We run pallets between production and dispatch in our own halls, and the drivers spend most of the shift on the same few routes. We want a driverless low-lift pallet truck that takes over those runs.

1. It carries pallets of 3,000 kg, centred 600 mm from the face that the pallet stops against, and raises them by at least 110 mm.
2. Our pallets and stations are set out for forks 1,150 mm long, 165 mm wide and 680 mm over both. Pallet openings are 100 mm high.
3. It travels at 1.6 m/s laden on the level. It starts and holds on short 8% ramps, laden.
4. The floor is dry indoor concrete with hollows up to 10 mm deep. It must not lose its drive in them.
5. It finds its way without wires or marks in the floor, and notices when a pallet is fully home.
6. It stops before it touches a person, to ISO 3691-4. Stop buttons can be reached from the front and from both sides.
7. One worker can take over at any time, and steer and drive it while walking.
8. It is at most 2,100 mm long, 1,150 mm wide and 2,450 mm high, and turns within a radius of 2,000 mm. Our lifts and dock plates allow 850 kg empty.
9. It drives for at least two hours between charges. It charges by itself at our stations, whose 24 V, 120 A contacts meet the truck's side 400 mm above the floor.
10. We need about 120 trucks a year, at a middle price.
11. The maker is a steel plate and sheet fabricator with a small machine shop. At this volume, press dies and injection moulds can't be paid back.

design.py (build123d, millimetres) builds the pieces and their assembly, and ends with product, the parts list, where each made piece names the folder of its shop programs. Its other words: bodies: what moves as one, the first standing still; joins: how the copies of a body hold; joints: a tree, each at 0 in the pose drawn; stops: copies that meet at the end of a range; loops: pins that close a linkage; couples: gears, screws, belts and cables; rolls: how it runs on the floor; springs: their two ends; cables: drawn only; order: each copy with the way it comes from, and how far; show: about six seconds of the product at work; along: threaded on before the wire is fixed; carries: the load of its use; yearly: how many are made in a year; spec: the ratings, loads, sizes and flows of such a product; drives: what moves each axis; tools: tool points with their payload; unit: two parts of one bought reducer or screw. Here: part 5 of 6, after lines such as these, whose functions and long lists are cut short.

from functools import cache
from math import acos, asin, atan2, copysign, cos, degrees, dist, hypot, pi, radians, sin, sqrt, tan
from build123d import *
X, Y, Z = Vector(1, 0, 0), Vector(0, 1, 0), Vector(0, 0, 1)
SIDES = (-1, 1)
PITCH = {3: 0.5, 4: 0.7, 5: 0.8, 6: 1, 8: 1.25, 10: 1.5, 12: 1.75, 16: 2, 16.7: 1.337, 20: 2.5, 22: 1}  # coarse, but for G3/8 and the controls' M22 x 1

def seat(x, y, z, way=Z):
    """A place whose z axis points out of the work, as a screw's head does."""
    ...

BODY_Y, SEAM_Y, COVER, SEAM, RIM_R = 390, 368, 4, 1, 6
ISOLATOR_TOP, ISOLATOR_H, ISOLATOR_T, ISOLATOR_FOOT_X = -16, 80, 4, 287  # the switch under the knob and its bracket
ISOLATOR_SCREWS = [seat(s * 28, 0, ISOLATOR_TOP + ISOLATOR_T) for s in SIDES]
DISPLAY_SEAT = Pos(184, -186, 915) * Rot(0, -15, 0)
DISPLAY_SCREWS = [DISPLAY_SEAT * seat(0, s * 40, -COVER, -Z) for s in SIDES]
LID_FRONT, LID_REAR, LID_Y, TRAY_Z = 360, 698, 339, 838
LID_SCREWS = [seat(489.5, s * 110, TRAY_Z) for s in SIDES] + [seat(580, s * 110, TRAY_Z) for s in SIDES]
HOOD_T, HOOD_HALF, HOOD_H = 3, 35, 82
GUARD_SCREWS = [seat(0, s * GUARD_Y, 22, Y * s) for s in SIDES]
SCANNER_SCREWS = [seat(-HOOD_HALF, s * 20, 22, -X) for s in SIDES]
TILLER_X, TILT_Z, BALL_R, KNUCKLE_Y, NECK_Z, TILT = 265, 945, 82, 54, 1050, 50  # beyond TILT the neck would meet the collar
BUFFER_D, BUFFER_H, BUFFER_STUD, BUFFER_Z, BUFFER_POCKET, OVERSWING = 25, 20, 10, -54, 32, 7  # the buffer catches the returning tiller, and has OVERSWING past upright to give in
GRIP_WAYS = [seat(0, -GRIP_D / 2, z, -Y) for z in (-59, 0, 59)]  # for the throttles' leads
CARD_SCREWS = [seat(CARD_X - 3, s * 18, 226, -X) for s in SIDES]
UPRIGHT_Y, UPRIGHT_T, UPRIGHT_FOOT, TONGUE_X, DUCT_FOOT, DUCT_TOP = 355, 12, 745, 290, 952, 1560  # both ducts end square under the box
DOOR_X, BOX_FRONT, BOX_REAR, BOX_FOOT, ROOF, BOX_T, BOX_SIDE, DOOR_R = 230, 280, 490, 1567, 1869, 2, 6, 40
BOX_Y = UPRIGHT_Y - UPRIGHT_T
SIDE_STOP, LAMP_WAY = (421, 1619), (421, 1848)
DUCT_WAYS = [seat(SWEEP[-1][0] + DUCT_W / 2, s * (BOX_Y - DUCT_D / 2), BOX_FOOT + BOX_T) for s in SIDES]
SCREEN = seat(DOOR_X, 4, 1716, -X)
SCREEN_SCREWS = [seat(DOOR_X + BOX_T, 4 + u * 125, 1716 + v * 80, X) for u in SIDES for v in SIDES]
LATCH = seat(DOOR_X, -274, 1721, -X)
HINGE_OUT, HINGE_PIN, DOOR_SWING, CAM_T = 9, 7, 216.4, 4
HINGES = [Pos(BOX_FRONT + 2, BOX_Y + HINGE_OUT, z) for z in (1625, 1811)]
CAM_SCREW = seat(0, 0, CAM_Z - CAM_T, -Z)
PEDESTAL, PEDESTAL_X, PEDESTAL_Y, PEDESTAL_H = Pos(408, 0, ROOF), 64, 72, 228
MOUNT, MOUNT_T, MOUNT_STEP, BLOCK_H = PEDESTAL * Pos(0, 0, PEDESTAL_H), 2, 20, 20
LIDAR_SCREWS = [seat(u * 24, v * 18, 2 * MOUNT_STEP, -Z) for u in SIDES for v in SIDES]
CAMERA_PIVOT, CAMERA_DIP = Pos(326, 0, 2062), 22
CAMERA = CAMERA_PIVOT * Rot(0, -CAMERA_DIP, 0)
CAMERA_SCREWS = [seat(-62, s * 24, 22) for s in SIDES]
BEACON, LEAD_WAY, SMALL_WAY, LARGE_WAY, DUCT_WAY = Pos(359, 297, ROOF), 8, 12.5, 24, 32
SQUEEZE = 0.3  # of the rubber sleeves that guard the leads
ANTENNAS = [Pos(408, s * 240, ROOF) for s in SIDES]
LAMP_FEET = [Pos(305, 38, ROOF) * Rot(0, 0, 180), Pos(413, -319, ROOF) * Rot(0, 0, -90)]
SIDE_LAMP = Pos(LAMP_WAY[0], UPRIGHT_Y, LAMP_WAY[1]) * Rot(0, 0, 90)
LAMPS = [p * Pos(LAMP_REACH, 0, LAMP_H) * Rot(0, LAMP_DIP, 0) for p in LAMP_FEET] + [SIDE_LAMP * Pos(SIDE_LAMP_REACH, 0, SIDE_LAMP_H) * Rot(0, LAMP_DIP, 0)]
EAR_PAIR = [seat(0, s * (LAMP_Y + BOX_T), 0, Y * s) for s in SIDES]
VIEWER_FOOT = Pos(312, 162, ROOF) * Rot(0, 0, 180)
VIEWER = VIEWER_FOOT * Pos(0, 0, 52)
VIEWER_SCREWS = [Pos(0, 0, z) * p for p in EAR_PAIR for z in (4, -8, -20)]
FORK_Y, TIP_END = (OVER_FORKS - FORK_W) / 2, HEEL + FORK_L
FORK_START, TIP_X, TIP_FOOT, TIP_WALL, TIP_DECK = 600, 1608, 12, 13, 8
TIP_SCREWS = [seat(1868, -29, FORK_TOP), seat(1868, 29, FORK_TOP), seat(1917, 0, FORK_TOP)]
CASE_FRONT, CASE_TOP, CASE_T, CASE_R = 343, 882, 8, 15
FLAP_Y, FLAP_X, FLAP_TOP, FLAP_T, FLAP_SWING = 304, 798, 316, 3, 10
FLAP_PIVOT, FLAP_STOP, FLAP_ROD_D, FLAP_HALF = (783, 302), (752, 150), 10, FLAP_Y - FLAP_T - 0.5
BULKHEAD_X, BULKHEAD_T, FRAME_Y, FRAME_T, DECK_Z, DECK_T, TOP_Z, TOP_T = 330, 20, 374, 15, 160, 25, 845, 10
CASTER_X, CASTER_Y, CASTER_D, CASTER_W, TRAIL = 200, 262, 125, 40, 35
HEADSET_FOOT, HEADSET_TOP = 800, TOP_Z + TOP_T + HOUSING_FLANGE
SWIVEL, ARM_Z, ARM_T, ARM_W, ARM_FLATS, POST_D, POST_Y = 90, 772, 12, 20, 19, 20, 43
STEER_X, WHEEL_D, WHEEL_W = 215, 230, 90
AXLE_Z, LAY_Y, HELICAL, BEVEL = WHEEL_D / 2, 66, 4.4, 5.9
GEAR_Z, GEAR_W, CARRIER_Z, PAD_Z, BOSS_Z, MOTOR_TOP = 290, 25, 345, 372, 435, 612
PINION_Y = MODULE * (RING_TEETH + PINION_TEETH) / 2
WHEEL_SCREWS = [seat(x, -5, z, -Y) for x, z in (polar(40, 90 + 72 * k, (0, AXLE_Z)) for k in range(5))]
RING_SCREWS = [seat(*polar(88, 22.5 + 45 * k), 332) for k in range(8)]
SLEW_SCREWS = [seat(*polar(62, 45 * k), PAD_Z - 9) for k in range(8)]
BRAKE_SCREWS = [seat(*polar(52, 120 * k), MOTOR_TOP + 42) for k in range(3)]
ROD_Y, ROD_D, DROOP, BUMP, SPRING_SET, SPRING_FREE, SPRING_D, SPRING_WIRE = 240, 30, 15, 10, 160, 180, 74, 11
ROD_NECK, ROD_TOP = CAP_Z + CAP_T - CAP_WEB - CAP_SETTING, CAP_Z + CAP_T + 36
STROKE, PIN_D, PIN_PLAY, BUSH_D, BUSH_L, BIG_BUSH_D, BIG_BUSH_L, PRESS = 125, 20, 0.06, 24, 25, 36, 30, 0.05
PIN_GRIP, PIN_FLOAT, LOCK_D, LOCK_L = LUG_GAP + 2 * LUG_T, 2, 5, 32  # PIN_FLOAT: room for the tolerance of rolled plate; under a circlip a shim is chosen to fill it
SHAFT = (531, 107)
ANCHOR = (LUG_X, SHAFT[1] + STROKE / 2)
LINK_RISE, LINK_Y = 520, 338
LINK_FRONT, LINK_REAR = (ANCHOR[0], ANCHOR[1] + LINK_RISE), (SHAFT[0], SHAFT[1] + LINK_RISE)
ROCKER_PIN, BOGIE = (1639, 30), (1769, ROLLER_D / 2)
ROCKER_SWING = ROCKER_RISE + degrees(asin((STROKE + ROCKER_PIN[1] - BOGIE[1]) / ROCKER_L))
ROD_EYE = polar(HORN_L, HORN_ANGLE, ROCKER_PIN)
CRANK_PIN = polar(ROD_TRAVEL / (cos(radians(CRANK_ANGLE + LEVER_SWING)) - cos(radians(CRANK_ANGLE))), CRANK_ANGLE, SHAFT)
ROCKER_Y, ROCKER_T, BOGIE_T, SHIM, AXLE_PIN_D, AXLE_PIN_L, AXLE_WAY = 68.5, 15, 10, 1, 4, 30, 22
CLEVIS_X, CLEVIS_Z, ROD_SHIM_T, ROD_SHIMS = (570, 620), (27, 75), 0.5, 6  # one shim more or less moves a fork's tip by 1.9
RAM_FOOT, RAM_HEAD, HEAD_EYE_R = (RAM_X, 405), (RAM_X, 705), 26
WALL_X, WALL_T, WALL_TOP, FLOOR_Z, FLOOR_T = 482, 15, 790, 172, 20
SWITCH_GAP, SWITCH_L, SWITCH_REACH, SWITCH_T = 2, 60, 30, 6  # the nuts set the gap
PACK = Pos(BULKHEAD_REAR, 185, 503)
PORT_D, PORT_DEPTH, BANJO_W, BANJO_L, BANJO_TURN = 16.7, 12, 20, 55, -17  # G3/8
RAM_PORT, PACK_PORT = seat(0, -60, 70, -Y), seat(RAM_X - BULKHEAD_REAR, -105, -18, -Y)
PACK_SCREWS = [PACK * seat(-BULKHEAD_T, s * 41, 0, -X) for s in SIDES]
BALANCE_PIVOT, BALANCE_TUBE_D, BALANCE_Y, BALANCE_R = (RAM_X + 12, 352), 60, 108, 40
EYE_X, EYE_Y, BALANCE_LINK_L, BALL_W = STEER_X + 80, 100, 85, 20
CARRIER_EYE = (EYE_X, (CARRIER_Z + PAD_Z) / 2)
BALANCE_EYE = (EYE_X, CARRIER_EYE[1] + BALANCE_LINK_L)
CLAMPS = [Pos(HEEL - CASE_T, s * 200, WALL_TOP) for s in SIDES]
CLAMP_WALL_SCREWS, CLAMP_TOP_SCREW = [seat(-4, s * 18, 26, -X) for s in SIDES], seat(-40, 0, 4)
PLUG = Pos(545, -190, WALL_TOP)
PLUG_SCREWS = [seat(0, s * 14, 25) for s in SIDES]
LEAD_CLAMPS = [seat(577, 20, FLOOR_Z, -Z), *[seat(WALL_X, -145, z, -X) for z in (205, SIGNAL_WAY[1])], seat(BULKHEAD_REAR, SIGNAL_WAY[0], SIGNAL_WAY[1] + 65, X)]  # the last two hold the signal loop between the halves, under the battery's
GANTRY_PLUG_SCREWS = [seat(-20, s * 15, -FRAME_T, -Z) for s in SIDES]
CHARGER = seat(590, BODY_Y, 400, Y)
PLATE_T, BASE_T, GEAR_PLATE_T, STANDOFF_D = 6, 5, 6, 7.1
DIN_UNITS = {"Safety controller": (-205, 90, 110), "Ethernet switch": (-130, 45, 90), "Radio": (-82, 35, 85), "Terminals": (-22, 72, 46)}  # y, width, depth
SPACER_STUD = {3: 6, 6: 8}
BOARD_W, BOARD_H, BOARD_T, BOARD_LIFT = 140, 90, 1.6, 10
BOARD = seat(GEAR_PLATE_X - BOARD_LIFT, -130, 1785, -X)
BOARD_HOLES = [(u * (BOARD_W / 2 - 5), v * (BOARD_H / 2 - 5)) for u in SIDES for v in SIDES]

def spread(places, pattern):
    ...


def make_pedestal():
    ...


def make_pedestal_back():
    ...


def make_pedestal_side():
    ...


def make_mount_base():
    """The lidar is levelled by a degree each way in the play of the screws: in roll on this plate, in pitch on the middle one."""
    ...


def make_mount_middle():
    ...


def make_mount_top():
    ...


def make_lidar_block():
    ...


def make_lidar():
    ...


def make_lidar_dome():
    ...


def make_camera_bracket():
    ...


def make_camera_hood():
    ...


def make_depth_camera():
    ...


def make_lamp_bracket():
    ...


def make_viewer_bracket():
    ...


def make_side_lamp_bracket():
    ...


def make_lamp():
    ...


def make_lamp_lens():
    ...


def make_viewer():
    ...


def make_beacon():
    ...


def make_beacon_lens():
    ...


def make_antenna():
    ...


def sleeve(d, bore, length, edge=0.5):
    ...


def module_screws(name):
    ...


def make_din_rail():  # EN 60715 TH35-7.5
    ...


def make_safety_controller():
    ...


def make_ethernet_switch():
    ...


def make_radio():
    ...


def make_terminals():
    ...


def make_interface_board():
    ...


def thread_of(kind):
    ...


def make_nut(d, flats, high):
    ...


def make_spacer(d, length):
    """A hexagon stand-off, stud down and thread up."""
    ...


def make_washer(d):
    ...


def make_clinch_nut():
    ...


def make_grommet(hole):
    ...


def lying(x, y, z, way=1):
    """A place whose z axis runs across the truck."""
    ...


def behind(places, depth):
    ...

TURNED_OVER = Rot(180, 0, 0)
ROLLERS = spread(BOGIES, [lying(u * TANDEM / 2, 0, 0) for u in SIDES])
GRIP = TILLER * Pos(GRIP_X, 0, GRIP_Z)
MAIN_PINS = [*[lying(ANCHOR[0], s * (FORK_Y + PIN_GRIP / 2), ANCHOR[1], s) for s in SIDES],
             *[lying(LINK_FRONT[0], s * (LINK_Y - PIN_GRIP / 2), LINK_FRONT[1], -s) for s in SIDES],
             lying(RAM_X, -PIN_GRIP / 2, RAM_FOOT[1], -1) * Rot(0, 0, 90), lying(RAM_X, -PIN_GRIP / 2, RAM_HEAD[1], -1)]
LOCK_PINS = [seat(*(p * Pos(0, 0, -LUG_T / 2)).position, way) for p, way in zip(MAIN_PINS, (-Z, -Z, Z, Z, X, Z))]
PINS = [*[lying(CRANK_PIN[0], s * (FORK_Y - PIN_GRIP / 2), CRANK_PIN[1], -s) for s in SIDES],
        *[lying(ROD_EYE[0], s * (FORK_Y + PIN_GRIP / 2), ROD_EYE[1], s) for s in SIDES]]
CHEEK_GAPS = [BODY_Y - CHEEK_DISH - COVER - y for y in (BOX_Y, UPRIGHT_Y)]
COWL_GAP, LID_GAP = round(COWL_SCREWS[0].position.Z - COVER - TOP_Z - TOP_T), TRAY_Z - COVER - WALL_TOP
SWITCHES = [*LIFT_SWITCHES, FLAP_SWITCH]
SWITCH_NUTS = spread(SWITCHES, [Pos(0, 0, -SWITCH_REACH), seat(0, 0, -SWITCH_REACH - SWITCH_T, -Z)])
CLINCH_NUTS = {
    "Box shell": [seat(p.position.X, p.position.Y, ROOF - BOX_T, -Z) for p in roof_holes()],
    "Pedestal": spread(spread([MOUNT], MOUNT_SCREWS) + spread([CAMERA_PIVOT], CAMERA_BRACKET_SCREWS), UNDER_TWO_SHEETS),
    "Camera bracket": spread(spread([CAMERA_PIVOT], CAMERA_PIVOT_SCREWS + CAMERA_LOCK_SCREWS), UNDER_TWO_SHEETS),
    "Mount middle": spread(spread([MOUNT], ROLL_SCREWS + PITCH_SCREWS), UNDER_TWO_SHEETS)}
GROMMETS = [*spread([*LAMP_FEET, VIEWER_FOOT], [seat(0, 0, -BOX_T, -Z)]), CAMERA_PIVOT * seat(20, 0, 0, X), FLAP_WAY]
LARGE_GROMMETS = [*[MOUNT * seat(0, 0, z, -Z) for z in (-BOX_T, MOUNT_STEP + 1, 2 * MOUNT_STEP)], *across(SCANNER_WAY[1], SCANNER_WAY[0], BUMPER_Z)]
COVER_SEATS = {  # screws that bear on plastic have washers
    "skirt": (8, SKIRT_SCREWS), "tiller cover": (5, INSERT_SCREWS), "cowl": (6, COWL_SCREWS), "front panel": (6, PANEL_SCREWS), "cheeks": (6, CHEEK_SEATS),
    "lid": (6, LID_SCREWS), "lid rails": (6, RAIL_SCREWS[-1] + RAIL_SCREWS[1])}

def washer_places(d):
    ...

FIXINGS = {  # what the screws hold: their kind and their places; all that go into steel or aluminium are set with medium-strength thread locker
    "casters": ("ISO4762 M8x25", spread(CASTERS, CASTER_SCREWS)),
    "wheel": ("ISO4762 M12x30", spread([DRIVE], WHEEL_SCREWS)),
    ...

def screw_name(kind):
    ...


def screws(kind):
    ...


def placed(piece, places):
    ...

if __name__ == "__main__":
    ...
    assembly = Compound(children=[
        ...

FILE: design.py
        make_din_rail(),  # DIN rail-1
        make_safety_controller(),  # Safety controller-1
        make_ethernet_switch(),  # Ethernet switch-1
        make_radio(),  # Radio-1
        make_terminals(),  # Terminals-1
        *placed(make_spacer(3, BOARD_LIFT), [BOARD * Pos(*p, -BOARD_LIFT) for p in BOARD_HOLES]),  # Board spacer
        BOARD * make_interface_board(),  # Interface board-1
        PEDESTAL * make_pedestal(),  # Pedestal-1
        PEDESTAL * make_pedestal_back(),  # Pedestal back-1
        *placed(make_pedestal_side(), [PEDESTAL * Pos(0, y) for y in (-PEDESTAL_Y, PEDESTAL_Y - BOX_T)]),  # Pedestal side
        MOUNT * make_mount_base(),  # Mount base-1
        MOUNT * make_mount_middle(),  # Mount middle-1
        MOUNT * make_mount_top(),  # Mount top-1
        MOUNT * make_lidar_block(),  # Lidar block-1
        MOUNT * make_lidar(),  # Lidar-1
        MOUNT * make_lidar_dome(),  # Lidar dome-1
        CAMERA_PIVOT * make_camera_bracket(),  # Camera bracket-1
        CAMERA * make_camera_hood(),  # Camera hood-1
        CAMERA * make_depth_camera(),  # Depth camera-1
        *placed(make_lamp_bracket(), LAMP_FEET),  # Lamp bracket
        SIDE_LAMP * make_side_lamp_bracket(),  # Side lamp bracket-1
        *placed(make_lamp(), LAMPS),  # Lamp
        *placed(make_lamp_lens(), LAMPS),  # Lamp lens
        VIEWER_FOOT * make_viewer_bracket(),  # Viewer bracket-1
        VIEWER * make_viewer(),  # Viewer-1
        BEACON * make_beacon(),  # Beacon-1
        BEACON * make_beacon_lens(),  # Beacon lens-1
        *placed(make_antenna(), ANTENNAS),  # Antenna
        *placed(make_nut(12, 18, 6), behind(ANTENNAS, BOX_T + 6)),  # Antenna nut
        *placed(make_grommet(SMALL_WAY), GROMMETS),  # Grommet
        *placed(sleeve(LEAD_WAY + SQUEEZE, 5.5, 3, 0), behind(spread([GRIP * lying(0, 0, 0)], GRIP_WAYS), 3.6)),  # Lead bush
        lying(LAMP_WAY[0], BOX_Y - BOX_SIDE, LAMP_WAY[1]) * sleeve(LEAD_WAY + SQUEEZE, 5.5, BOX_SIDE + UPRIGHT_T + BOX_T, 0),  # Lead sleeve-1
        *placed(make_grommet(DUCT_WAY), [*DUCT_WAYS, CHARGER * seat(0, 0, -CASE_T, -Z)]),  # Duct grommet
        *placed(make_clinch_nut(), [p for places in CLINCH_NUTS.values() for p in places]),  # Clinch nut
        *placed(make_grommet(LARGE_WAY), LARGE_GROMMETS),  # Large grommet
        *placed(make_washer(5), washer_places(5)),  # Washer M5
        *placed(make_washer(6), washer_places(6)),  # Washer M6
        *placed(make_washer(8), washer_places(8)),  # Washer M8
        *screws("ISO10642 M3x8"),  # Countersunk screw M3x8
        *screws("ISO10642 M4x16"),  # Countersunk screw M4x16
        *screws("ISO10642 M6x20"),  # Countersunk screw M6x20
        *screws("ISO10642 M8x20"),  # Countersunk screw M8x20
        *screws("ISO4762 M3x6"),  # Cap screw M3x6
        *screws("ISO4762 M3x16"),  # Cap screw M3x16
        *screws("ISO4762 M3x25"),  # Cap screw M3x25
        *screws("ISO4762 M4x35"),  # Cap screw M4x35
        *screws("ISO4762 M5x10"),  # Cap screw M5x10
        *screws("ISO4762 M5x12"),  # Cap screw M5x12
        *screws("ISO4762 M5x16"),  # Cap screw M5x16
        *screws("ISO4762 M5x25"),  # Cap screw M5x25
        *screws("ISO4762 M6x20"),  # Cap screw M6x20
        *screws("ISO4762 M6x25"),  # Cap screw M6x25
        *screws("ISO4762 M6x35"),  # Cap screw M6x35
        *screws("ISO4762 M6x55"),  # Cap screw M6x55
        *screws("ISO4762 M8x12"),  # Cap screw M8x12
        *screws("ISO4762 M8x20"),  # Cap screw M8x20
        *screws("ISO4762 M8x25"),  # Cap screw M8x25
        *screws("ISO4762 M8x35"),  # Cap screw M8x35
        *screws("ISO4762 M8x55"),  # Cap screw M8x55
        *screws("ISO4762 M10x35"),  # Cap screw M10x35
        *screws("ISO4762 M10x85"),  # Cap screw M10x85
        *screws("ISO4762 M12x25"),  # Cap screw M12x25
        *screws("ISO4762 M12x30"),  # Cap screw M12x30
        *screws("ISO4762 M12x35"),  # Cap screw M12x35
        *screws("ISO4762 M12x80"),  # Cap screw M12x80
        *screws("ISO7380 M4x6"),  # Button screw M4x6
        *screws("ISO7380 M4x8"),  # Button screw M4x8
        *screws("ISO7380 M4x10"),  # Button screw M4x10
        *screws("ISO7380 M4x12"),  # Button screw M4x12
        *screws("ISO7380 M5x12"),  # Button screw M5x12
        *screws("ISO7380 M6x10"),  # Button screw M6x10
        *screws("ISO7380 M6x12"),  # Button screw M6x12
        *screws("ISO7380 M8x16"),  # Button screw M8x16
    ])

# ---------------------------------------------------------------- materials, finishes and bought units
S355, S235, SHEET, C45, CRMO = "structural steel S355", "mild steel S235", "steel DC01", "steel C45", "alloy steel 42CrMo4"
SHAFTING = "hardened shaft steel"  # induction hardened, straightened and ground as sold
ALLOY, FOLDING_ALLOY, CASTING_ALLOY = "aluminium 6061-T6", "aluminium 5052-H32", "aluminium A356"
BLUE, GREY, DARK, ZINC = "#3d3d7a paint", "#707070 paint", "#525252 paint", "zinc steel"
COWL_GREY, COVER_BLUE, BLACK, RED, ORANGE = "#3e3e3e plastic", "#3d3d7a plastic", "black plastic", "#e01010 plastic", "#ff8c0a plastic"
CASTER = "swivel caster 125 x 40, polyurethane, 600 kg"
SLEWING_RING = "ball slewing bearing 100 x 200 x 30"
GEARBOX = "helical-bevel wheel gearbox 26:1, 600 Nm"
WHEEL = "drive wheel 230 x 90, polyurethane on iron"
MOTOR = "asynchronous traction motor 24 V 2.5 kW, 3450 rpm, with two-channel speed disc and temperature probe"
BRAKE = "spring-applied brake 24 V 30 W, 23 Nm"
SERVO = "servo motor 24 V 400 W, 3000 rpm, with planetary gearbox 50:1, size 80, 120 Nm, shaft 22"
ENCODER = "multi-turn absolute encoder 58 on a bearing block, CANopen Safety, 24 V 1 W"
ROD_ENDS = "tie rod with two maintenance-free rod ends M12 and their spacers, 85 between eyes"
TILT_UNIT = "hollow-shaft angle sensor 16 x 52, two channels, 5 V"
CYLINDER = "single-acting hydraulic cylinder 55 x 125, 250 bar"
LATCH_UNIT = "quarter-turn cabinet latch with handle and detent"
SCREEN_UNIT, LIDAR = "touch screen 10.1 inch 24 V 8 W", "3D dome lidar 65 x 65, 24 V 7 W"
LAMP, BEACON_UNIT = "LED floor warning lamp 24 V 6 W", "LED beacon with buzzer 24 V 2 W"


def made(material, finish, **more):
    return {"material": material, "finish": finish, **more}


def bought(name, finish, grams, material=C45, **more):
    return {"bought": name, "finish": finish, "grams": grams, "material": material, **more}


def tapped(places, d, start, end):
    return [{"male": False, "d": d, "pitch": PITCH[d], "from": list((p * Pos(0, 0, -start)).position), "to": list((p * Pos(0, 0, -end)).position)} for p in places]


def stud(d, z0, z1, pitch=None):
    return [{"male": True, "d": d, "pitch": pitch or PITCH[d], "from": [0, 0, z0], "to": [0, 0, z1]}]


def spacer(d, length):
    return bought(f"hexagon stand-off M{d} x {length}", ZINC, round(d * d * length / 60, 1), threads=stud(d, 0, -SPACER_STUD[d]) + tapped([Pos(0, 0, length)], d, 0, min(2.5 * d, length - 2)))


def dry_bush(bore, d, length):
    return bought(f"filament-wound PTFE bush {bore} x {d} x {length}, maintenance-free, 140 MPa swinging", "#3a3530 plastic", round(0.0015 * (d * d - bore * bore) * length), "FR4")


def control(name, finish, grams):
    return bought(name, finish, grams, "PA6", threads=stud(22, 0, -32))


GUIDE_THREADS = stud(20, ROD_NECK + 5, ROD_TOP)
SHAFT_THREAD = tapped([seat(0, 0, GEAR_Z, -Z)], 8, 0.5, 19)
BATTERY_THREADS = [*tapped(spread(CLAMPS, [CLAMP_TOP_SCREW]), 8, 4, 22), *tapped(spread([PLUG], PLUG_SCREWS), 6, 25, 40), *tapped(module_screws("Fuse"), 5, BASE_T, BASE_T + 10),
                   *tapped(LID_SCREWS[2:], 6, TRAY_Z - WALL_TOP, TRAY_Z - WALL_TOP + 14)]
PIECES = {
    # drive frame
    "Bulkhead": made(S355, BLUE),
    "Frame side": made(S355, BLUE),
    "Deck": made(S355, BLUE),
    "Front bar": made(S355, BLUE),
    "Top plate": made(S355, BLUE),
    "Panel bracket": made(S235, BLUE),
    "Magnet post": made(S235, BLUE),
    "Stop post": made(S355, BLUE),
    "Guide pedestal": made(S355, BLUE),
    "Stay ledge": made(S355, BLUE),
    "Seam guard": made(S235, BLUE),
    "Pivot lug": made(S355, BLUE),
    "Balance lug": made(S355, BLUE),
    "Switch plate": made(S355, BLUE),
    "Caster plate": bought(CASTER, ZINC, 1100),
    "Caster fork": bought(CASTER, ZINC, 1100),
    "Caster wheel": bought(CASTER, ORANGE, 1500, "TPU"),
    # drive unit
    "Carrier": made("ductile iron", "#7a3a34 paint"),
    "Centring ring": made(C45, "blackened steel"),
    "Guide tube": made(S355, "blackened steel"),
    "Guide rod": made(SHAFTING, "steel", threads=GUIDE_THREADS),
    "Rod pin": bought("spring pin ISO 8752 8 x 50", "blackened steel", 12, "spring steel"),
    "Spring": made("spring steel", "blackened steel"),
    "Spring cap": made(S235, ZINC),
    "Rod stay": made(S355, ZINC),
    "Nut M20": {"bought": "ISO4032 M20"},
    "Locknut M20": {"bought": "ISO4035 M20"},
    "Slewing outer": bought(SLEWING_RING, "steel", 2700),
    "Slewing inner": bought(SLEWING_RING, "steel", 1900, threads=tapped(SLEW_SCREWS, 8, 18, 44)),
    "Ring gear": made(CRMO, "blackened steel"),
    "Pinion": made(CRMO, "blackened steel"),
    "End washer": bought("retaining washer 9 x 30 x 3", ZINC, 15),
    "Gearbox": bought(GEARBOX, "dark grey paint", 17000, "cast iron", threads=tapped(RING_SCREWS, 8, 42, 57)),
    "Gearbox input": bought(GEARBOX, "steel", 400),
    "Gearbox layshaft": bought(GEARBOX, "steel", 1800),
    "Gearbox output": bought(GEARBOX, "steel", 4200, threads=tapped(WHEEL_SCREWS, 12, 15, 30)),
    "Wheel core": bought(WHEEL, "dark grey paint", 5800, "cast iron"),
    "Tyre": bought(WHEEL, ORANGE, 1600, "TPU"),
    "Motor": bought(MOTOR, "aluminium", 17000, ALLOY, threads=tapped(BRAKE_SCREWS, 6, 42, 58)),
    "Rotor": bought(MOTOR, "steel", 7500),
    "Brake": bought(BRAKE, "blackened steel", 2600),
    "Brake disc": bought(BRAKE, "steel", 250),
    "Steering motor": bought(SERVO, "black paint", 4000, ALLOY),
    "Steering shaft": bought(SERVO, "steel", 600, threads=SHAFT_THREAD),
    "Steering encoder": bought(ENCODER, "aluminium", 750, ALLOY),
    "Encoder shaft": bought(ENCODER, "steel", 550, threads=SHAFT_THREAD),
    # load frame
    "Battery box": made(S355, BLUE),
    "Bay wall": made(S355, BLUE),
    "Apron": made(S235, BLUE),
    "Bay floor": made(S355, BLUE),
    "Cross plate": made(S355, BLUE),
    "Ledge": made(S235, BLUE),
    "Head lug": made(S355, BLUE),
    "Shaft boss": made(S355, BLUE),
    "Heel web": made(S355, BLUE),
    "Switch bracket": made(S235, BLUE),
    "Link stub": made(S355, BLUE),
    "Fork": made(S355, GREY),
    "Fork rib": made(S355, GREY),
    "Skid": made(S355, GREY),
    "Fork tip": made("cast steel", GREY),
    "Conduit": made(S235, GREY),
    "Tip sensor": bought("photoelectric sensor 24 V 1 W", BLACK, 90, "ABS", threads=tapped(TIP_SCREWS, 4, TIP_DECK, TIP_DECK + 10)),
    # lift linkage
    "Lever tube": made(S355, GREY),
    "Lever hub": made(S355, GREY),
    "Crank": made(S355, GREY),
    "Lever shaft": made(SHAFTING, "steel"),
    "Shaft cap": made(C45, "blackened steel"),
    "Upper link": made(S355, GREY),
    "Push rod": made(S355, GREY),
    "Clevis block": made(CRMO, GREY),
    "Rod shim": made("spring steel", "steel"),
    "Rocker": made(CRMO, "light grey paint"),
    "Rocker pin": made(SHAFTING, "#b8645a paint"),
    "Cross pin": bought("spring pin ISO 8752 5 x 70", "blackened steel", 7, "spring steel"),
    "Bogie plate": made(CRMO, "blackened steel"),
    "Roller axle": made(C45, "steel"),
    "Axle pin": bought("spring pin ISO 8752 4 x 30", "blackened steel", 2, "spring steel"),
    "Roller": bought("load roller 80 x 84, polyurethane on a steel core", ORANGE, 950, "steel C45"),
    "Roller bearing inner": {"bought": "BEARING 6204"},
    "Roller bearing outer": {"bought": "BEARING 6204"},
    "Shim": bought("shim ring DIN 988 20 x 28 x 1", "steel", 2),
    "Pin": made(CRMO, "steel"),
    "Pin shim": bought("shim ring DIN 988 20 x 28 x 2", "steel", 5),
    "Main pin": made(CRMO, "steel"),
    "Lock pin": bought("spring pin ISO 8752 5 x 32", "blackened steel", 3, "spring steel"),
    "Circlip 20": bought("circlip DIN 471 20 x 1.2", "blackened steel", 2, "spring steel"),
    "Bush": dry_bush(PIN_D, BUSH_D, BUSH_L),
    "Short bush": dry_bush(PIN_D, BUSH_D, ROCKER_T),
    "Big bush": dry_bush(ROD_D, BIG_BUSH_D, BIG_BUSH_L),
    "Balance tube": made(S355, GREY),
    "Balance ear": made(S355, GREY),
    "Balance arm": made(S355, GREY),
    "Balance shaft": made(SHAFTING, "steel"),
    "Balance pin": bought("spring pin ISO 8752 5 x 50", "blackened steel", 5, "spring steel"),
    "Balance link": bought(ROD_ENDS, ZINC, 170),
    "Link ball": bought(ROD_ENDS, "steel", 30),
    "Cylinder": bought(CYLINDER, "black paint", 3300, threads=tapped([RAM_PORT], PORT_D, 0, PORT_DEPTH)),
    "Ram": bought(CYLINDER, "chrome", 2700),
    "Power pack": bought("hydraulic power pack 24 V 2 kW, 6 l/min, with tank, check, relief (180 bar) and lowering valves", "aluminium", 13000, ALLOY, threads=tapped([PACK.inverse() * p for p in PACK_SCREWS], 10, BULKHEAD_T, BULKHEAD_T + 20) + tapped([PACK_PORT], PORT_D, 0, PORT_DEPTH)),
    "Banjo": bought("banjo end G3/8 of the hose, with two bonded seals", ZINC, 110),
    "Banjo bolt": bought("banjo bolt G3/8", ZINC, 55, threads=stud(PORT_D, 0, 2 - PORT_DEPTH)),
    "Proximity switch": bought("inductive proximity switch M12 x 1, 60 long, range 4, 24 V 0.3 W", "nickel", 30, threads=stud(12, 0, -SWITCH_L, 1)),
    "Switch nut": {"bought": "ISO4035 M12x1"},
    # battery and flap
    "Battery": bought("lithium iron phosphate battery 24 V 200 Ah with protection board, thermistors and a switched charge port", "black paint", 70000, threads=BATTERY_THREADS),
    "Battery clamp": made(S235, ZINC),
    "Battery plug": bought("battery connector 175 A", "grey plastic", 250, "PC"),
    "Charging contacts": bought("charging contact plate 24 V 120 A", "copper", 600, "copper"),
    "Flap housing": made(S235, DARK),
    "Flap": made(SHEET, DARK),
    "Flap rod": made("free-cutting steel 11SMnPb30", ZINC),
    "Flap spring": bought("torsion spring 2.5 x 16, 8 coils", "steel", 19, "spring steel"),
    # electrics of the drive half
    "Controller plate": made(ALLOY, "aluminium"),
    "Traction controller": bought("AC motor controller 24 V 350 A, CAN, with key input, precharge, safe torque off and two coil outputs", BLACK, 2200, ALLOY),
    "Steering controller": bought("servo drive 24 V 40 A, CAN, with key input, precharge and safe torque off", BLACK, 800, ALLOY),
    "Converter": bought("isolated DC converter 24 V to 24 V 240 W", "aluminium", 700, ALLOY),
    "Contactor": bought("contactor 24 V 200 A, with mirror contact", BLACK, 500, ALLOY),
    "Fuse": bought("fuse holder with slow strip fuse 175 A", BLACK, 200, ALLOY),
    "Key fuse": bought("fuse holder with strip fuse 15 A", BLACK, 70, ALLOY),
    "Steering fuse": bought("fuse holder with strip fuse 40 A", BLACK, 70, ALLOY),
    "Gantry plug": bought("keyed modular connector, 32 poles and Ethernet, with its socket", "grey plastic", 180, "PC", threads=tapped(GANTRY_PLUG_SCREWS, 5, FRAME_T, FRAME_T + 12)),
    "Loop clamp": bought("twin clamp DIN 3015-3, 2 x 12", BLACK, 35, "PA6"),
    "Lead clamp": bought("cable clamp for four leads of 4", BLACK, 10, "PA6"),
    "Fan": bought("fan 92 x 25, 24 V 3 W", BLACK, 110, "PBT-GF30"),
    "Horn": bought("horn 24 V 30 W", "brass", 220, threads=stud(6, 0, -10)),
    # tiller
    "Headset": made(ALLOY, "aluminium"),
    "Headset bearing inner": {"bought": "BEARING 6005"},
    "Headset bearing outer": {"bought": "BEARING 6005"},
    "Spindle": made(C45, "steel"),
    "Circlip 25": bought("circlip DIN 471 25 x 1.2", "blackened steel", 2, "spring steel"),
    "Stop arm": made(S355, ZINC),
    "Ring magnet": bought("ring magnet 34 x 8, two poles across, on a hub for a shaft of 25 with two flats", "nickel", 26),
    "Angle sensor": bought("magnetic angle sensor, two independent channels, PL d, 24 V 0.5 W", BLACK, 20, "PBT-GF30"),
    "Tilt pin": made(C45, "steel"),
    "Knuckle": made(CASTING_ALLOY, "#e01010 paint"),
    "Tiller buffer": bought("polyurethane buffer 25 x 20, 90 Shore A, on a steel base with stud M6 x 10", "black rubber", 20, "TPU", threads=stud(6, 0, -BUFFER_STUD)),
    "Tilt sensor": bought(TILT_UNIT, BLACK, 25, "PBT-GF30"),
    "Tilt sensor hub": bought(TILT_UNIT, BLACK, 6, "PBT-GF30"),
    "Near tiller spring": bought("torsion spring 5 x 60, 3.5 coils, left hand", "steel", 105, "spring steel"),
    "Far tiller spring": bought("torsion spring 5 x 60, 3.5 coils, right hand", "steel", 105, "spring steel"),
    "Dome": made(CASTING_ALLOY, "#3e3e3e paint"),
    "Yoke": made(CASTING_ALLOY, "#e01010 paint"),
    "Tiller head": made(CASTING_ALLOY, "#3e3e3e paint"),
    "Tiller card": bought("potted tiller card, CANopen Safety, 24 V 1 W", BLACK, 70, "PBT-GF30", threads=tapped(CARD_SCREWS, 3, 3, 10)),
    "Grip": made("aluminium 6063-T6", DARK),
    "Near throttle": bought("thumb throttle 5 V with clamp collar, left", RED, 70, "PA6"),
    "Far throttle": bought("thumb throttle 5 V with clamp collar, right", RED, 70, "PA6"),
    "Belly switch": bought("belly switch 24 V", RED, 60, "PA6"),
    "Head button": bought("rocker button 24 V, lift and horn", COWL_GREY, 8, "PA6", threads=stud(22, 0, -14)),
    # covers
    "Skirt": made("ABS", COVER_BLUE),
    "Front panel": made("ABS", COWL_GREY),
    "Cowl": made("ABS", COWL_GREY),
    "Tiller cover": made("ABS", COWL_GREY),
    "Near cheek": made("ABS", COVER_BLUE),
    "Far cheek": made("ABS", COVER_BLUE),
    "Lid": made("ABS", COWL_GREY),
    "Near rail": made("ABS", COWL_GREY),
    "Far rail": made("ABS", COWL_GREY),
    "Magnet": {"bought": "MAGNET 20x5"},
    "Striker": bought("steel striker disc 22 x 2", ZINC, 6),
    "Cowl spacer": spacer(6, COWL_GAP),
    "Long spacer": spacer(6, CHEEK_GAPS[0]),
    "Short spacer": spacer(6, CHEEK_GAPS[1]),
    "Lid spacer": spacer(6, LID_GAP),
    "Isolator": bought("emergency isolator switch 24 V 250 A", BLACK, 550, "PA6", threads=tapped([Pos(0, 0, ISOLATOR_TOP)], 8, 0, 14) + tapped(ISOLATOR_SCREWS, 5, ISOLATOR_T, ISOLATOR_T + 10)),
    "Isolator knob": bought("mushroom knob 50 with stem M8 and boot", RED, 45, "PA6", threads=stud(8, ISOLATOR_TOP, ISOLATOR_TOP - 12)),
    "Isolator bracket": made(S235, ZINC),
    "Key switch": control("key switch 24 V", COWL_GREY, 60),
    "Pilot lamp": bought("pilot lamp M12 x 1, red, 24 V 0.3 W", "#8a3030 plastic", 8, "PC", threads=stud(12, 0, -24, 1)),
    "Lamp nut": {"bought": "ISO4035 M12x1"},
    "Display": bought("battery and hour display 24 V 1 W", "#5c5c5c plastic", 90, "ABS", threads=tapped([DISPLAY_SEAT.inverse() * p for p in DISPLAY_SCREWS], 4, COVER, COVER + 7.5)),
    # bumper
    "Bumper plate": made(S235, GREY),
    "Bumper rim": made(S235, GREY),
    "Bumper post": made(S235, GREY),
    "Safety edge": bought("pressure-sensitive safety edge 24 x 30, 8k2", "#6a6a6a rubber", 900, "rubber EPDM"),
    "Scanner hood": made(S235, GREY),
    "Scanner guard": made(SHEET, GREY),
    "Scanner": bought("safety laser scanner 270 deg, PL d, 3 m field, two OSSD outputs and Ethernet, 24 V 4 W", "#303030 plastic", 250, "PC", threads=tapped(SCANNER_SCREWS, 4, HOOD_T, 12) + tapped(GUARD_SCREWS, 4, 2, 12)),
    # gantry and control box
    "Near upright": made(S235, DARK),

    "Far upright": made(S235, DARK),
    "Duct": made(S235, DARK),
    "Box shell": made(SHEET, DARK),
    "Latch side": made(S235, DARK),
    "Hinge side": made(S235, DARK),
    "Keeper": made(S235, DARK),
    "Door": made(SHEET, DARK),
    "Door cap": made(SHEET, DARK),
    "Hinge pin": bought("weld-on lift-off hinge 12 x 80, pin half", DARK, 45, S235),
    "Hinge socket": bought("weld-on lift-off hinge 12 x 80, socket half", DARK, 35, S235),
    "Latch": control(LATCH_UNIT, DARK, 60),
    "Latch handle": bought(LATCH_UNIT, DARK, 90, "zinc", threads=tapped([CAM_SCREW], 5, CAM_T, CAM_T + 9)),
    "Latch cam": bought("latch cam 45, square 8", ZINC, 30),
    "Screen": bought(SCREEN_UNIT, DARK, 1000, "ABS", threads=tapped([SCREEN.inverse() * p for p in SCREEN_SCREWS], 4, BOX_T, BOX_T + 5.5)),
    "Screen glass": bought(SCREEN_UNIT, "#d8dade plastic", 80, "glass"),
    "Button": control("lit push button 24 V", "stainless steel", 30),
    "Reset button": control("reset push button 24 V", "#d6d670 plastic", 35),
    "Selector": control("mode selector switch 24 V", BLACK, 40),
    "Stop button": control("emergency stop button 24 V, two channels", RED, 60),
    "Stop ring": bought("emergency stop legend ring 60", "#d2c65a plastic", 6, "ABS"),
    "Panel nut": bought("panel nut M22 x 1", ZINC, 8, threads=[{"male": False, "d": 22, "pitch": 1, "from": [0, 0, 0], "to": [0, 0, 5]}]),
    "Standoff": {"bought": "STANDOFF M4x10"},
    "Gear plate": made(ALLOY, "aluminium"),
    "Computer": bought("fanless navigation computer 24 V 45 W, with CAN", "aluminium", 2200, ALLOY),
    "Slope sensor": bought("slope sensor with gyroscope, two channels, CANopen Safety, PL d, 24 V 1 W", BLACK, 120, ALLOY),
    "DIN rail": bought("mounting rail EN 60715 TH35-7.5", ZINC, 110),
    "Safety controller": bought("safety controller 24 V 5 W, PL d, with speed monitor, two analogue inputs, two-pole 2 A outputs, CANopen Safety, Ethernet and rail clip", "yellow plastic", 450, "PA6"),
    "Ethernet switch": bought("Ethernet switch 24 V 4 W, with rail clip", "grey plastic", 300, "PA6"),
    "Radio": bought("Wi-Fi client 2.4 and 5.8 GHz, 24 V 4 W, with rail clip", BLACK, 280, "PA6"),
    "Terminals": bought("fused terminal block 24 V 10 A, with rail clip", "light grey plastic", 160, "PA6"),
    "Board spacer": spacer(3, BOARD_LIFT),
    "Interface board": made("FR4", "green plastic"),
    # roof
    "Pedestal": made(SHEET, DARK),
    "Pedestal back": made(SHEET, DARK),
    "Pedestal side": made(SHEET, DARK),
    "Mount base": made(FOLDING_ALLOY, "aluminium"),
    "Mount middle": made(FOLDING_ALLOY, "aluminium"),
    "Mount top": made(FOLDING_ALLOY, "aluminium"),
    "Lidar block": made(ALLOY, "aluminium"),
    "Lidar": bought(LIDAR, "#d9d9d9 paint", 240, ALLOY, threads=tapped(LIDAR_SCREWS, 3, MOUNT_T + BLOCK_H, MOUNT_T + BLOCK_H + 6)),
    "Lidar dome": bought(LIDAR, "#1010e0 plastic", 25, "PC"),
    "Camera bracket": made(SHEET, DARK),
    "Camera hood": made(SHEET, DARK),
    "Depth camera": bought("depth camera 24 V 5 W", "#3c3c64 paint", 160, ALLOY, threads=tapped(CAMERA_SCREWS, 4, BOX_T, 12)),
    "Lamp bracket": made(SHEET, DARK),
    "Side lamp bracket": made(SHEET, DARK),
    "Lamp": bought(LAMP, "#383838 paint", 260, ALLOY, threads=tapped(EAR_PAIR, 5, BOX_T, 14)),
    "Lamp lens": bought(LAMP, "#5a1e1e plastic", 10, "PC"),
    "Viewer bracket": made(SHEET, DARK),
    "Viewer": bought("recording camera with four lamps 24 V 3 W", "#505050 paint", 280, ALLOY, threads=tapped(VIEWER_SCREWS, 5, BOX_T, 14)),
    "Beacon": bought(BEACON_UNIT, "#c4c4c4 plastic", 110, "ABS"),
    "Beacon lens": bought(BEACON_UNIT, "#18c818 plastic", 30, "PC"),
    "Antenna": bought("antenna 2.4 and 5.8 GHz", "#404040 plastic", 45, "ABS", threads=stud(12, 0, -12)),
    "Antenna nut": {"bought": "ISO4035 M12"},
    # grommets, nuts, washers and screws
    "Grommet": bought("slit cable grommet 12.5", "black rubber", 1, "rubber EPDM"),
    "Lead bush": bought("rubber sleeve 8.3 x 5.5, 3 long", "black rubber", 0.1, "rubber EPDM"),
    "Lead sleeve": bought("rubber sleeve 8.3 x 5.5, 20 long", "black rubber", 0.7, "rubber EPDM"),
    "Duct grommet": bought("cable grommet 32", "black rubber", 3, "rubber EPDM"),
    "Wall bush": bought("rubber bush 50.3 x 42, 24 long", "black rubber", 17, "rubber EPDM"),
    "Large wall bush": bought("rubber bush 70.3 x 62, 24 long", "black rubber", 24, "rubber EPDM"),
    "Clinch nut": {"bought": "CLINCH M4"},
    "Large grommet": bought("cable grommet 24", "black rubber", 2, "rubber EPDM"),
    "Washer M5": {"bought": "ISO7089 M5"},
    "Washer M6": {"bought": "ISO7089 M6"},
    "Washer M8": {"bought": "ISO7089 M8"},
    **{screw_name(kind): {"bought": kind} for kind, _ in FIXINGS.values()},
}
for name, piece in PIECES.items():
    if "bought" not in piece:
        piece["folder"] = name.lower().replace(" ", "_")


# ---------------------------------------------------------------- names of copies; k is 1 on the near side and 2 on the far side
def of(name, *numbers):
    return [f"{name}-{n}" for n in numbers]


def run(name, first, last):
    return of(name, *range(first, last + 1))


def one(*names, k=1):
    return [f"{name}-{k}" for name in names]


def two(*names):
    return one(*names) + one(*names, k=2)


def share(name, each, k):
    return run(name, each * (k - 1) + 1, each * k)


def fixed(what):
    """The screws that hold something."""
    kind, places = FIXINGS[what]
    before = sum(len(p) for its, p in list(FIXINGS.values())[:list(FIXINGS).index(what)] if its == kind)
    return run(screw_name(kind), before + 1, before + len(places))


def washers(what):
    d, places = COVER_SEATS[what]
    before = sum(len(p) for size, p in list(COVER_SEATS.values())[:list(COVER_SEATS).index(what)] if size == d)
    return run(f"Washer M{d}", before + 1, before + len(places))


def clinch_nuts(host):
    before = sum(len(p) for p in list(CLINCH_NUTS.values())[:list(CLINCH_NUTS).index(host)])
    return run("Clinch nut", before + 1, before + len(CLINCH_NUTS[host]))


def half(names, k):
    return names[len(names) // 2 * (k - 1):len(names) // 2 * k]


HANDS = [(1, -1, "near"), (2, 1, "far")]
WHEELS = [(2 * k - 1 + j, side, f"{side} {end} roller") for k, _, side in HANDS for j, end in enumerate(("front", "rear"))]
BODIES = {
    "frame": one("Bulkhead"),
    "carrier": [*one("Carrier", "Centring ring", "Slewing inner", "Motor", "Brake", "Steering motor", "Steering encoder"), *two("Guide tube"), *run("Big bush", 1, 4),
                *of("Link ball", 1, 3), *fixed("balance links")[::2], *fixed("slewing ring"), *fixed("motor"), *fixed("brake"), *fixed("servo and encoder")],
    "gearbox": one("Gearbox", "Ring gear", "Slewing outer") + fixed("ring gear"),
    "drive wheel": one("Gearbox output", "Wheel core", "Tyre") + fixed("wheel"),
    "layshaft": one("Gearbox layshaft"),
    "rotor": one("Rotor", "Gearbox input", "Brake disc"),
    "encoder pinion": one("Encoder shaft", "Pinion", "End washer") + fixed("pinions")[:1],
    "servo pinion": one("Steering shaft") + one("Pinion", "End washer", k=2) + fixed("pinions")[1:],
    "balance lever": [*one("Balance tube"), *two("Balance ear", "Balance arm"), *of("Big bush", 9, 10), *one("Main pin", "Lock pin", k=5), *of("Link ball", 2, 4), *fixed("balance links")[1::2]],
    "barrel": one("Cylinder", "Banjo", "Banjo bolt"),
    "ram": one("Ram"),
    "lever": [*one("Lever tube"), *two("Crank", "Lever hub"), *run("Big bush", 5, 8), *run("Bush", 1, 4)],
    "load half": [*one("Battery box", "Bay wall", "Bay floor", "Cross plate", "Apron", "Switch bracket", "Lever shaft", "Battery", "Battery plug", "Fuse", "Loop clamp", "Charging contacts"),
                  *one("Flap housing", "Flap spring", "Lid", "Near rail", "Far rail"), *run("Shaft boss", 1, 6),
                  *two("Ledge", "Head lug", "Link stub", "Fork", "Fork tip", "Conduit", "Tip sensor", "Shaft cap", "Rocker pin", "Cross pin", "Battery clamp", "Flap rod"),
                  *run("Fork rib", 1, 4), *run("Heel web", 1, 4), *run("Skid", 1, 4), *run("Lid spacer", 1, 4), *one("Main pin", "Lock pin", k=6), *of("Circlip 20", 5, 6),
                  "Proximity switch-3", *of("Switch nut", 5, 6), "Grommet-5", "Duct grommet-3", *washers("lid"), *washers("lid rails"), *half(fixed("loop clamps"), 1),
                  *run("Lead clamp", 1, 3), *fixed("lead clamps")[:3],
                  *[n for what in ("shaft caps", "tip sensors", "clamps to box", "clamps to battery", "plug", "fuse", "charging contacts", "flap rods", "flap housing", "lid", "lid rails") for n in fixed(what)]],
    "flap": one("Flap"),
    "tiller post": [*one("Spindle", "Stop arm", "Ring magnet", "Tilt pin", "Tilt sensor hub", "Near tiller spring", "Far tiller spring"), *two("Circlip 25", "Headset bearing inner", "Dome"), *fixed("domes")],
    "tiller": [*one("Knuckle", "Tiller buffer", "Tilt sensor", "Yoke", "Tiller head", "Tiller card", "Grip", "Near throttle", "Far throttle", "Belly switch"), *two("Head button"), *run("Lead bush", 1, 3),
               *fixed("neck"), *fixed("head"), *fixed("tiller card"), *fixed("tilt sensor")],
    "door": [*one("Door", "Screen", "Screen glass", "Reset button", "Selector", "Stop button", "Latch"), *two("Door cap", "Hinge socket"), *run("Button", 1, 4), *run("Panel nut", 1, 8), *fixed("screen")],
    "latch": one("Latch handle", "Latch cam") + fixed("latch cam"),
}
for k, s, side in HANDS:
    BODIES[f"{side} caster"], BODIES[f"{side} caster wheel"] = one("Caster fork", k=k), one("Caster wheel", k=k)
    BODIES[f"{side} link"] = of("Upper link", k) + of("Bush", 6 + k, 8 + k)
    BODIES[f"{side} balance link"] = of("Balance link", k)
    BODIES[f"{side} rod"] = [*one("Push rod", "Clevis block", "Pin", "Pin shim", "Circlip 20", k=k), *share("Rod shim", ROD_SHIMS, k), *of("Bush", 4 + k), *half(fixed("clevises"), k)]
    BODIES[f"{side} rocker"] = [*of("Rocker", k), *share("Short bush", 4, k), *one("Pin", "Pin shim", "Circlip 20", k=2 + k)]
    BODIES[f"{side} bogie"] = [*share("Bogie plate", 2, k), *share("Roller axle", 2, k), *share("Roller bearing inner", 4, k), *share("Shim", 4, k), *share("Axle pin", 4, k)]
for n, _, name in WHEELS:
    BODIES[name] = of("Roller", n) + share("Roller bearing outer", 2, n)


# ---------------------------------------------------------------- joins
def joined(how, host, *groups):
    return [[name, host, how] for names in groups for name in names]


JOINS = [
    *joined("weld", "Bulkhead-1", two("Frame side", "Deck", "Balance lug", "Seam guard"), one("Top plate", "Switch plate"), run("Pivot lug", 1, 8)),
    *joined("weld", "Top plate-1", two("Stop post")),
    *joined("weld", "Battery box-1", one("Bay wall", "Bay floor", "Cross plate", "Apron", "Switch bracket"), two("Ledge", "Shaft boss", "Link stub", "Fork"), run("Heel web", 1, 4)),
    *joined("weld", "Bay wall-1", two("Head lug"), one("Bay floor")),
    *joined("weld", "Cross plate-1", two("Fork"), run("Shaft boss", 1, 6), one("Bay floor"), run("Heel web", 1, 4)),
    *joined("weld", "Bay floor-1", run("Shaft boss", 1, 6), run("Heel web", 1, 4)),
    *joined("weld", "Lever tube-1", two("Crank")),
    *joined("weld", "Balance tube-1", two("Balance ear", "Balance arm")),
    *joined("weld", "Bumper plate-1", one("Bumper rim"), run("Bumper post", 1, 6)),
    *joined("weld", "Box shell-1", one("Latch side", "Hinge side")),
    *joined("weld", "Latch side-1", one("Keeper")),
    *joined("weld", "Hinge side-1", two("Hinge pin")),
    *joined("weld", "Door-1", two("Door cap", "Hinge socket")),
    *joined("weld", "Pedestal-1", two("Pedestal side"), one("Pedestal back")),
    *joined("weld", "Pedestal back-1", two("Pedestal side")),
    *joined("glue", "Bumper rim-1", one("Safety edge")),
    *joined("press", "Carrier-1", one("Centring ring"), two("Guide tube")),
    *joined("press", "Balance tube-1", of("Big bush", 9, 10)),
    *joined("press", "Balance pin-1", one("Balance lug", "Balance shaft")),
    *[[piece, f"Lock pin-{n}", "press"] for n, lug in enumerate([*of("Pivot lug", 1, 4, 6, 7), *one("Balance ear", "Head lug")], 1) for piece in (lug, f"Main pin-{n}")],
    *joined("press", "Bulkhead-1", one("Large wall bush"), two("Wall bush")),
    *joined("press", "Battery box-1", of("Duct grommet", 3)),
    *joined("press", "Headset-1", two("Headset bearing outer")),
    *joined("press", "Spindle-1", one("Tilt pin")),
    *joined("glue", "Tilt pin-1", one("Tilt sensor hub")),
    *joined("glue", "Front panel-1", two("Striker")),
    *joined("glue", "Tiller head-1", one("Grip")),
    *joined("snap", "Spindle-1", two("Circlip 25")),
    *[[f"Circlip 20-{n}", host, "snap"] for n, host in enumerate(run("Pin", 1, 4) + two("Link stub"), 1)],
    *joined("snap", "Tiller head-1", one("Belly switch")),
    # each window comes sealed in its bought unit
    *[[f"{unit} {window}-{n}", f"{unit}-{n}", "glue"] for unit, window, count in (("Lamp", "lens", 3), ("Beacon", "lens", 1), ("Lidar", "dome", 1), ("Screen", "glass", 1)) for n in range(1, count + 1)],
    *joined("press", "Box shell-1", run("Grommet", 1, 3), two("Duct grommet")),
    *[[grommet, host, "press"] for grommet, host in zip([*of("Grommet", 4, 5), *run("Large grommet", 1, 3)], one("Pedestal", "Battery box", "Pedestal", "Mount middle", "Mount top"))],
    *joined("press", "Bumper plate-1", of("Large grommet", 4, 5)),
    *joined("press", "Box shell-1", run("Standoff", 1, 5)),
    *[[nut, f"{host}-1", "press"] for host in CLINCH_NUTS for nut in clinch_nuts(host)],
    *joined("press", "Grip-1", run("Lead bush", 1, 3)),
    *joined("press", "Far upright-1", one("Lead sleeve")),
    *joined("clamp", "Grip-1", one("Near throttle", "Far throttle")),
    *joined("clamp", "DIN rail-1", one(*DIN_UNITS)),
]
for k, s, side in HANDS:
    JOINS += [*joined("weld", f"Deck-{k}", one("Frame side", "Guide pedestal", "Magnet post", k=k), one("Front bar")),
              *joined("press", f"Rod pin-{k}", one("Guide pedestal", "Guide rod", k=k)),
              *joined("glue", f"Magnet post-{k}", of("Magnet", k)),
              *joined("magnet", f"Magnet-{k}", of("Striker", k)),
              *joined("weld", f"Frame side-{k}", one("Panel bracket", "Stay ledge", k=k), one("Top plate")),
              *joined("weld", f"Fork-{k}", share("Fork rib", 2, k), share("Heel web", 2, k), share("Skid", 2, k), one("Fork tip", "Conduit", k=k)),
              *joined("weld", f"Crank-{k}", of("Lever hub", k)),
              *joined("press", f"Guide tube-{k}", share("Big bush", 2, k)),
              *joined("press", f"Lever hub-{k}", share("Big bush", 2, 2 + k)),
              *joined("press", f"Crank-{k}", of("Bush", k, 2 + k)),
              *joined("press", f"Push rod-{k}", of("Bush", 4 + k)),
              *joined("press", f"Upper link-{k}", of("Bush", 6 + k, 8 + k)),
              *joined("press", f"Rocker-{k}", share("Short bush", 4, k)),
              *joined("press", f"Fork tip-{k}", of("Cross pin", k))]
for n in range(1, 5):
    JOINS += [*joined("press", f"Bogie plate-{n}", share("Axle pin", 2, n)), *joined("press", f"Roller-{n}", share("Roller bearing outer", 2, n))]


# ---------------------------------------------------------------- joints
UP, DOWN, FAR, NEAR, BACK, FRONT = [0, 0, 1], [0, 0, -1], [0, 1, 0], [0, -1, 0], [1, 0, 0], [-1, 0, 0]
STEER, FULL_LOCK = 90, 25  # steering is by wire: FULL_LOCK is the tiller's swivel that turns the wheel by STEER
ON_THE_FLOOR = {"suspension": 0}  # the floor holds the drive wheel, and with it the balance lever, while the forks lift


def point(xz, y=0):
    return [xz[0], y, xz[1]]


def hinge(name, on, moves, at, axis=FAR, **more):
    return {"name": name, "type": "hinge", "on": on, "moves": moves, "at": at, "axis": axis, **more}


def loop(a, b, at):
    return {"between": [a, b], "at": at, "axis": FAR}


JOINTS = [
    # the drive wheel drops by DROOP only into a dip of the floor
    {"name": "suspension", "type": "slide", "on": "frame", "moves": "carrier", "at": [STEER_X, ROD_Y, CARRIER_Z], "axis": UP, "range": [-DROOP, BUMP]},
    hinge("steer", "carrier", "gearbox", [STEER_X, 0, GEAR_Z], UP, range=[-STEER, STEER]),
    hinge("traction", "gearbox", "drive wheel", [STEER_X, 0, AXLE_Z]),
    hinge("layshaft", "gearbox", "layshaft", [STEER_X, LAY_Y, 220], UP),
    hinge("rotor", "carrier", "rotor", [STEER_X, 0, 480], UP),
    hinge("encoder pinion", "carrier", "encoder pinion", [STEER_X, -PINION_Y, PAD_Z], UP),
    hinge("servo pinion", "carrier", "servo pinion", [STEER_X, PINION_Y, PAD_Z], UP),
    hinge("balance lever", "frame", "balance lever", point(BALANCE_PIVOT)),
    hinge("barrel", "balance lever", "barrel", point(RAM_FOOT)),
    {"name": "lift", "type": "slide", "on": "barrel", "moves": "ram", "at": point(RAM_FOOT), "axis": UP, "range": [0, STROKE], "after": ON_THE_FLOOR},
    hinge("lever", "frame", "lever", point(ANCHOR, FORK_Y)),
    hinge("lever shaft", "lever", "load half", point(SHAFT)),
    hinge("flap", "load half", "flap", point(FLAP_PIVOT), range=[0, FLAP_SWING]),
    hinge("tiller swivel", "frame", "tiller post", [TILLER_X, 0, HEADSET_TOP], UP, range=[-SWIVEL, SWIVEL], holds_by="hand"),
    hinge("tiller tilt", "tiller post", "tiller", [TILLER_X, 0, TILT_Z], NEAR, range=[0, TILT]),
    hinge("door", "frame", "door", list(HINGES[0].position), DOWN, range=[0, DOOR_SWING], after={"latch": 90}, lifts_off=True, holds_by=one("Latch cam", "Keeper")),
    hinge("latch", "door", "latch", list(LATCH.position), FRONT, range=[0, 90], holds_by=one("Latch handle", "Latch")),
]
LOOPS = [loop("ram", "load half", point(RAM_HEAD))]
for k, s, side in HANDS:
    JOINTS += [hinge(f"{side} caster", "frame", f"{side} caster", [CASTER_X, s * CASTER_Y, 140], UP),
               hinge(f"{side} caster wheel", f"{side} caster", f"{side} caster wheel", [CASTER_X + TRAIL, s * CASTER_Y, CASTER_D / 2]),
               hinge(f"{side} balance link", "balance lever", f"{side} balance link", point(BALANCE_EYE, s * (EYE_Y + BALL_W / 2))),
               hinge(f"{side} link", "frame", f"{side} link", point(LINK_FRONT, s * LINK_Y)),
               hinge(f"{side} rod", "lever", f"{side} rod", point(CRANK_PIN, s * FORK_Y)),
               hinge(f"{side} rocker", "load half", f"{side} rocker", point(ROCKER_PIN, s * FORK_Y)),
               # a bogie swings freely and the floor levels it; its range is what the lift asks of it
               hinge(f"{side} bogie", f"{side} rocker", f"{side} bogie", point(BOGIE, s * FORK_Y), range=[-ROCKER_SWING, 0], after={**ON_THE_FLOOR, "lift": STROKE}, holds_by="load")]
    LOOPS += [loop(f"{side} link", "load half", point(LINK_REAR, s * LINK_Y)), loop(f"{side} rod", f"{side} rocker", point(ROD_EYE, s * FORK_Y)),
              loop(f"{side} balance link", "carrier", point(CARRIER_EYE, s * (EYE_Y + BALL_W / 2)))]
JOINTS += [hinge(name, f"{side} bogie", name, list(ROLLERS[n - 1].position)) for n, side, name in WHEELS]


# ---------------------------------------------------------------- order of assembly
def put(names, way=None, travel=0):
    return {"put": names, "from": list(way), "travel": travel} if way else {"put": names}


def led(names, *path):
    return {"put": names, "path": [list(move) for move in path]}


def group(name, *steps):
    return {"group": name, "steps": list(steps)}


def fitted(names, places, travel):
    """Steps for copies that each come along the z axis of their place."""
    ways = {}
    for name, place in zip(names, places):
        ways.setdefault(tuple(round(v, 4) + 0.0 for v in Plane(place).z_dir), []).append(name)
    return [put(these, way, travel) for way, these in ways.items()]


def led_in(steps, aside):
    """The same steps, with further moves where something stands over the copies."""
    return [led(step["put"], Vector(step["from"]) * step["travel"], *aside) for step in steps] if aside else steps


def screwed(what, k=None, aside=()):
    """The screws of one fixing, or of side k."""
    kind, places = FIXINGS[what]
    travel = thread_of(kind)[1] + 2
    steps = fitted(washers(what), places, travel) if what in COVER_SEATS else []
    steps += fitted(half(fixed(what), k) if k else fixed(what), half(places, k) if k else places, travel)
    return led_in(steps, aside)


def pinned(*numbers):
    places = [PINS[n - 1] for n in numbers]
    tips = [p * TURNED_OVER for p in places]
    return [*fitted(of("Pin", *numbers), places, PIN_GRIP + 8), *fitted(of("Pin shim", *numbers), tips, 8), *fitted(of("Circlip 20", *numbers), tips, 8)]


def locked(*numbers, travel=PIN_GRIP + 4, aside=()):
    pins = fitted(of("Main pin", *numbers), [MAIN_PINS[n - 1] for n in numbers], travel)
    return [*led_in(pins, aside), *fitted(of("Lock pin", *numbers), [LOCK_PINS[n - 1] for n in numbers], 55)]


def clamped(*numbers):
    places = [LEAD_CLAMPS[n - 1] for n in numbers]
    return [*fitted(of("Lead clamp", *numbers), places, 20), *fitted([fixed("lead clamps")[n - 1] for n in numbers], places, 27)]


def clinched(host):
    return fitted(clinch_nuts(host), CLINCH_NUTS[host], 3)


def switched(*numbers):
    nuts = [2 * n - j for n in numbers for j in (1, 0)]
    return [*fitted(of("Proximity switch", *numbers), [SWITCHES[n - 1] for n in numbers], SWITCH_REACH + 5), *fitted(of("Switch nut", *nuts), [SWITCH_NUTS[n - 1] for n in nuts], SWITCH_REACH + 1)]


def bearing(name, n):
    return one(f"{name} bearing inner", f"{name} bearing outer", k=n)


def roller(n):
    return group(f"roller {n}", put(of("Roller", n)), put(bearing("Roller", 2 * n - 1), NEAR, 16), put(bearing("Roller", 2 * n), FAR, 16),
                 put(of("Shim", 2 * n - 1), NEAR, 5), put(of("Shim", 2 * n), FAR, 5))


def leg(k, side):
    """Bogie, rocker and push rod, which go into a fork from below."""
    near, far = 2 * k - 1, 2 * k
    return [roller(near), roller(far),
            group(f"{side} rod", put(of("Clevis block", k)), *[put([shim], BACK, 10) for shim in share("Rod shim", ROD_SHIMS, k)],
                  put(of("Push rod", k), BACK, 20), *screwed("clevises", k), put(of("Bush", 4 + k), FAR, 30)),
            group(f"{side} leg", put(of("Rocker", k)), put(share("Short bush", 4, k)[::2], NEAR, 18), put(share("Short bush", 4, k)[1::2], FAR, 18),
                  *[led(of("Bogie plate", n), (0, -s * 18, 0), (0, 0, -60)) for n, s in zip((near, far), SIDES)], put([f"@roller {near}"], DOWN, 90), put([f"@roller {far}"], DOWN, 90),
                  put(share("Roller axle", 2, k), FAR, 125), put(share("Axle pin", 4, k), UP, 40), put([f"@{side} rod"], UP, 60), *pinned(2 + k))]


def controls(names, places, nuts):
    return [*fitted(names, places, 36), *fitted(of("Panel nut", *nuts), [p * TURNED_OVER for p in places], 34)]


DRIVE_HALF = [
    put(one("Bulkhead")), put(two("Deck"), FRONT, 300), put(two("Frame side"), FRONT, 220), put(one("Front bar"), FRONT, 30), put(one("Top plate"), UP, 30),
    put(two("Panel bracket"), FRONT, 120), put(two("Stay ledge"), FRONT, 160), put(two("Stop post"), FRONT, 140), put(two("Guide pedestal"), UP, 40), put(two("Magnet post"), FRONT, 30),
    put([*run("Pivot lug", 1, 8), *two("Balance lug", "Seam guard")], BACK, 30), put(one("Switch plate"), BACK, 30),
    *[put(one("Caster plate", "Caster fork", "Caster wheel", k=k), DOWN, 110) for k in (1, 2)], *screwed("casters"),
    put([*one("Large wall bush"), *two("Wall bush")], BACK, 26), put(of("Loop clamp", 2), BACK, 20), *screwed("loop clamps", 2), *clamped(4),
    put(one("Power pack"), BACK, 130), *screwed("power pack"), put(of("Banjo", 2), NEAR, 10), put(of("Banjo bolt", 2), NEAR, 32), *switched(1, 2),
    led(one("Controller plate"), (-10, 0, 0), (0, 0, -265), (-300, 0, 0)), *screwed("controller plate"),
    group("carrier", put(one("Carrier")), put(two("Guide tube"), DOWN, 240), put(of("Big bush", 1, 3), DOWN, 35), put(of("Big bush", 2, 4), UP, 35), put(one("Centring ring"), DOWN, 20),
          put(one("Steering motor", "Steering shaft"), UP, 90), put(one("Steering encoder", "Encoder shaft"), UP, 90), *screwed("servo and encoder"),
          put(two("Pinion"), DOWN, 45), put(two("End washer"), DOWN, 5), *screwed("pinions")),
    group("drive unit", put(one("Gearbox", "Gearbox input", "Gearbox layshaft", "Gearbox output")), put(one("Wheel core", "Tyre"), NEAR, 70), *screwed("wheel"),
          put(one("Ring gear"), UP, 45), put(one("Slewing outer", "Slewing inner"), UP, 20), *screwed("ring gear"), put(["@carrier"], UP, 100), *screwed("slewing ring"),
          put(one("Motor", "Rotor"), UP, 130), *screwed("motor"), put(one("Brake", "Brake disc"), UP, 40), *screwed("brake")),
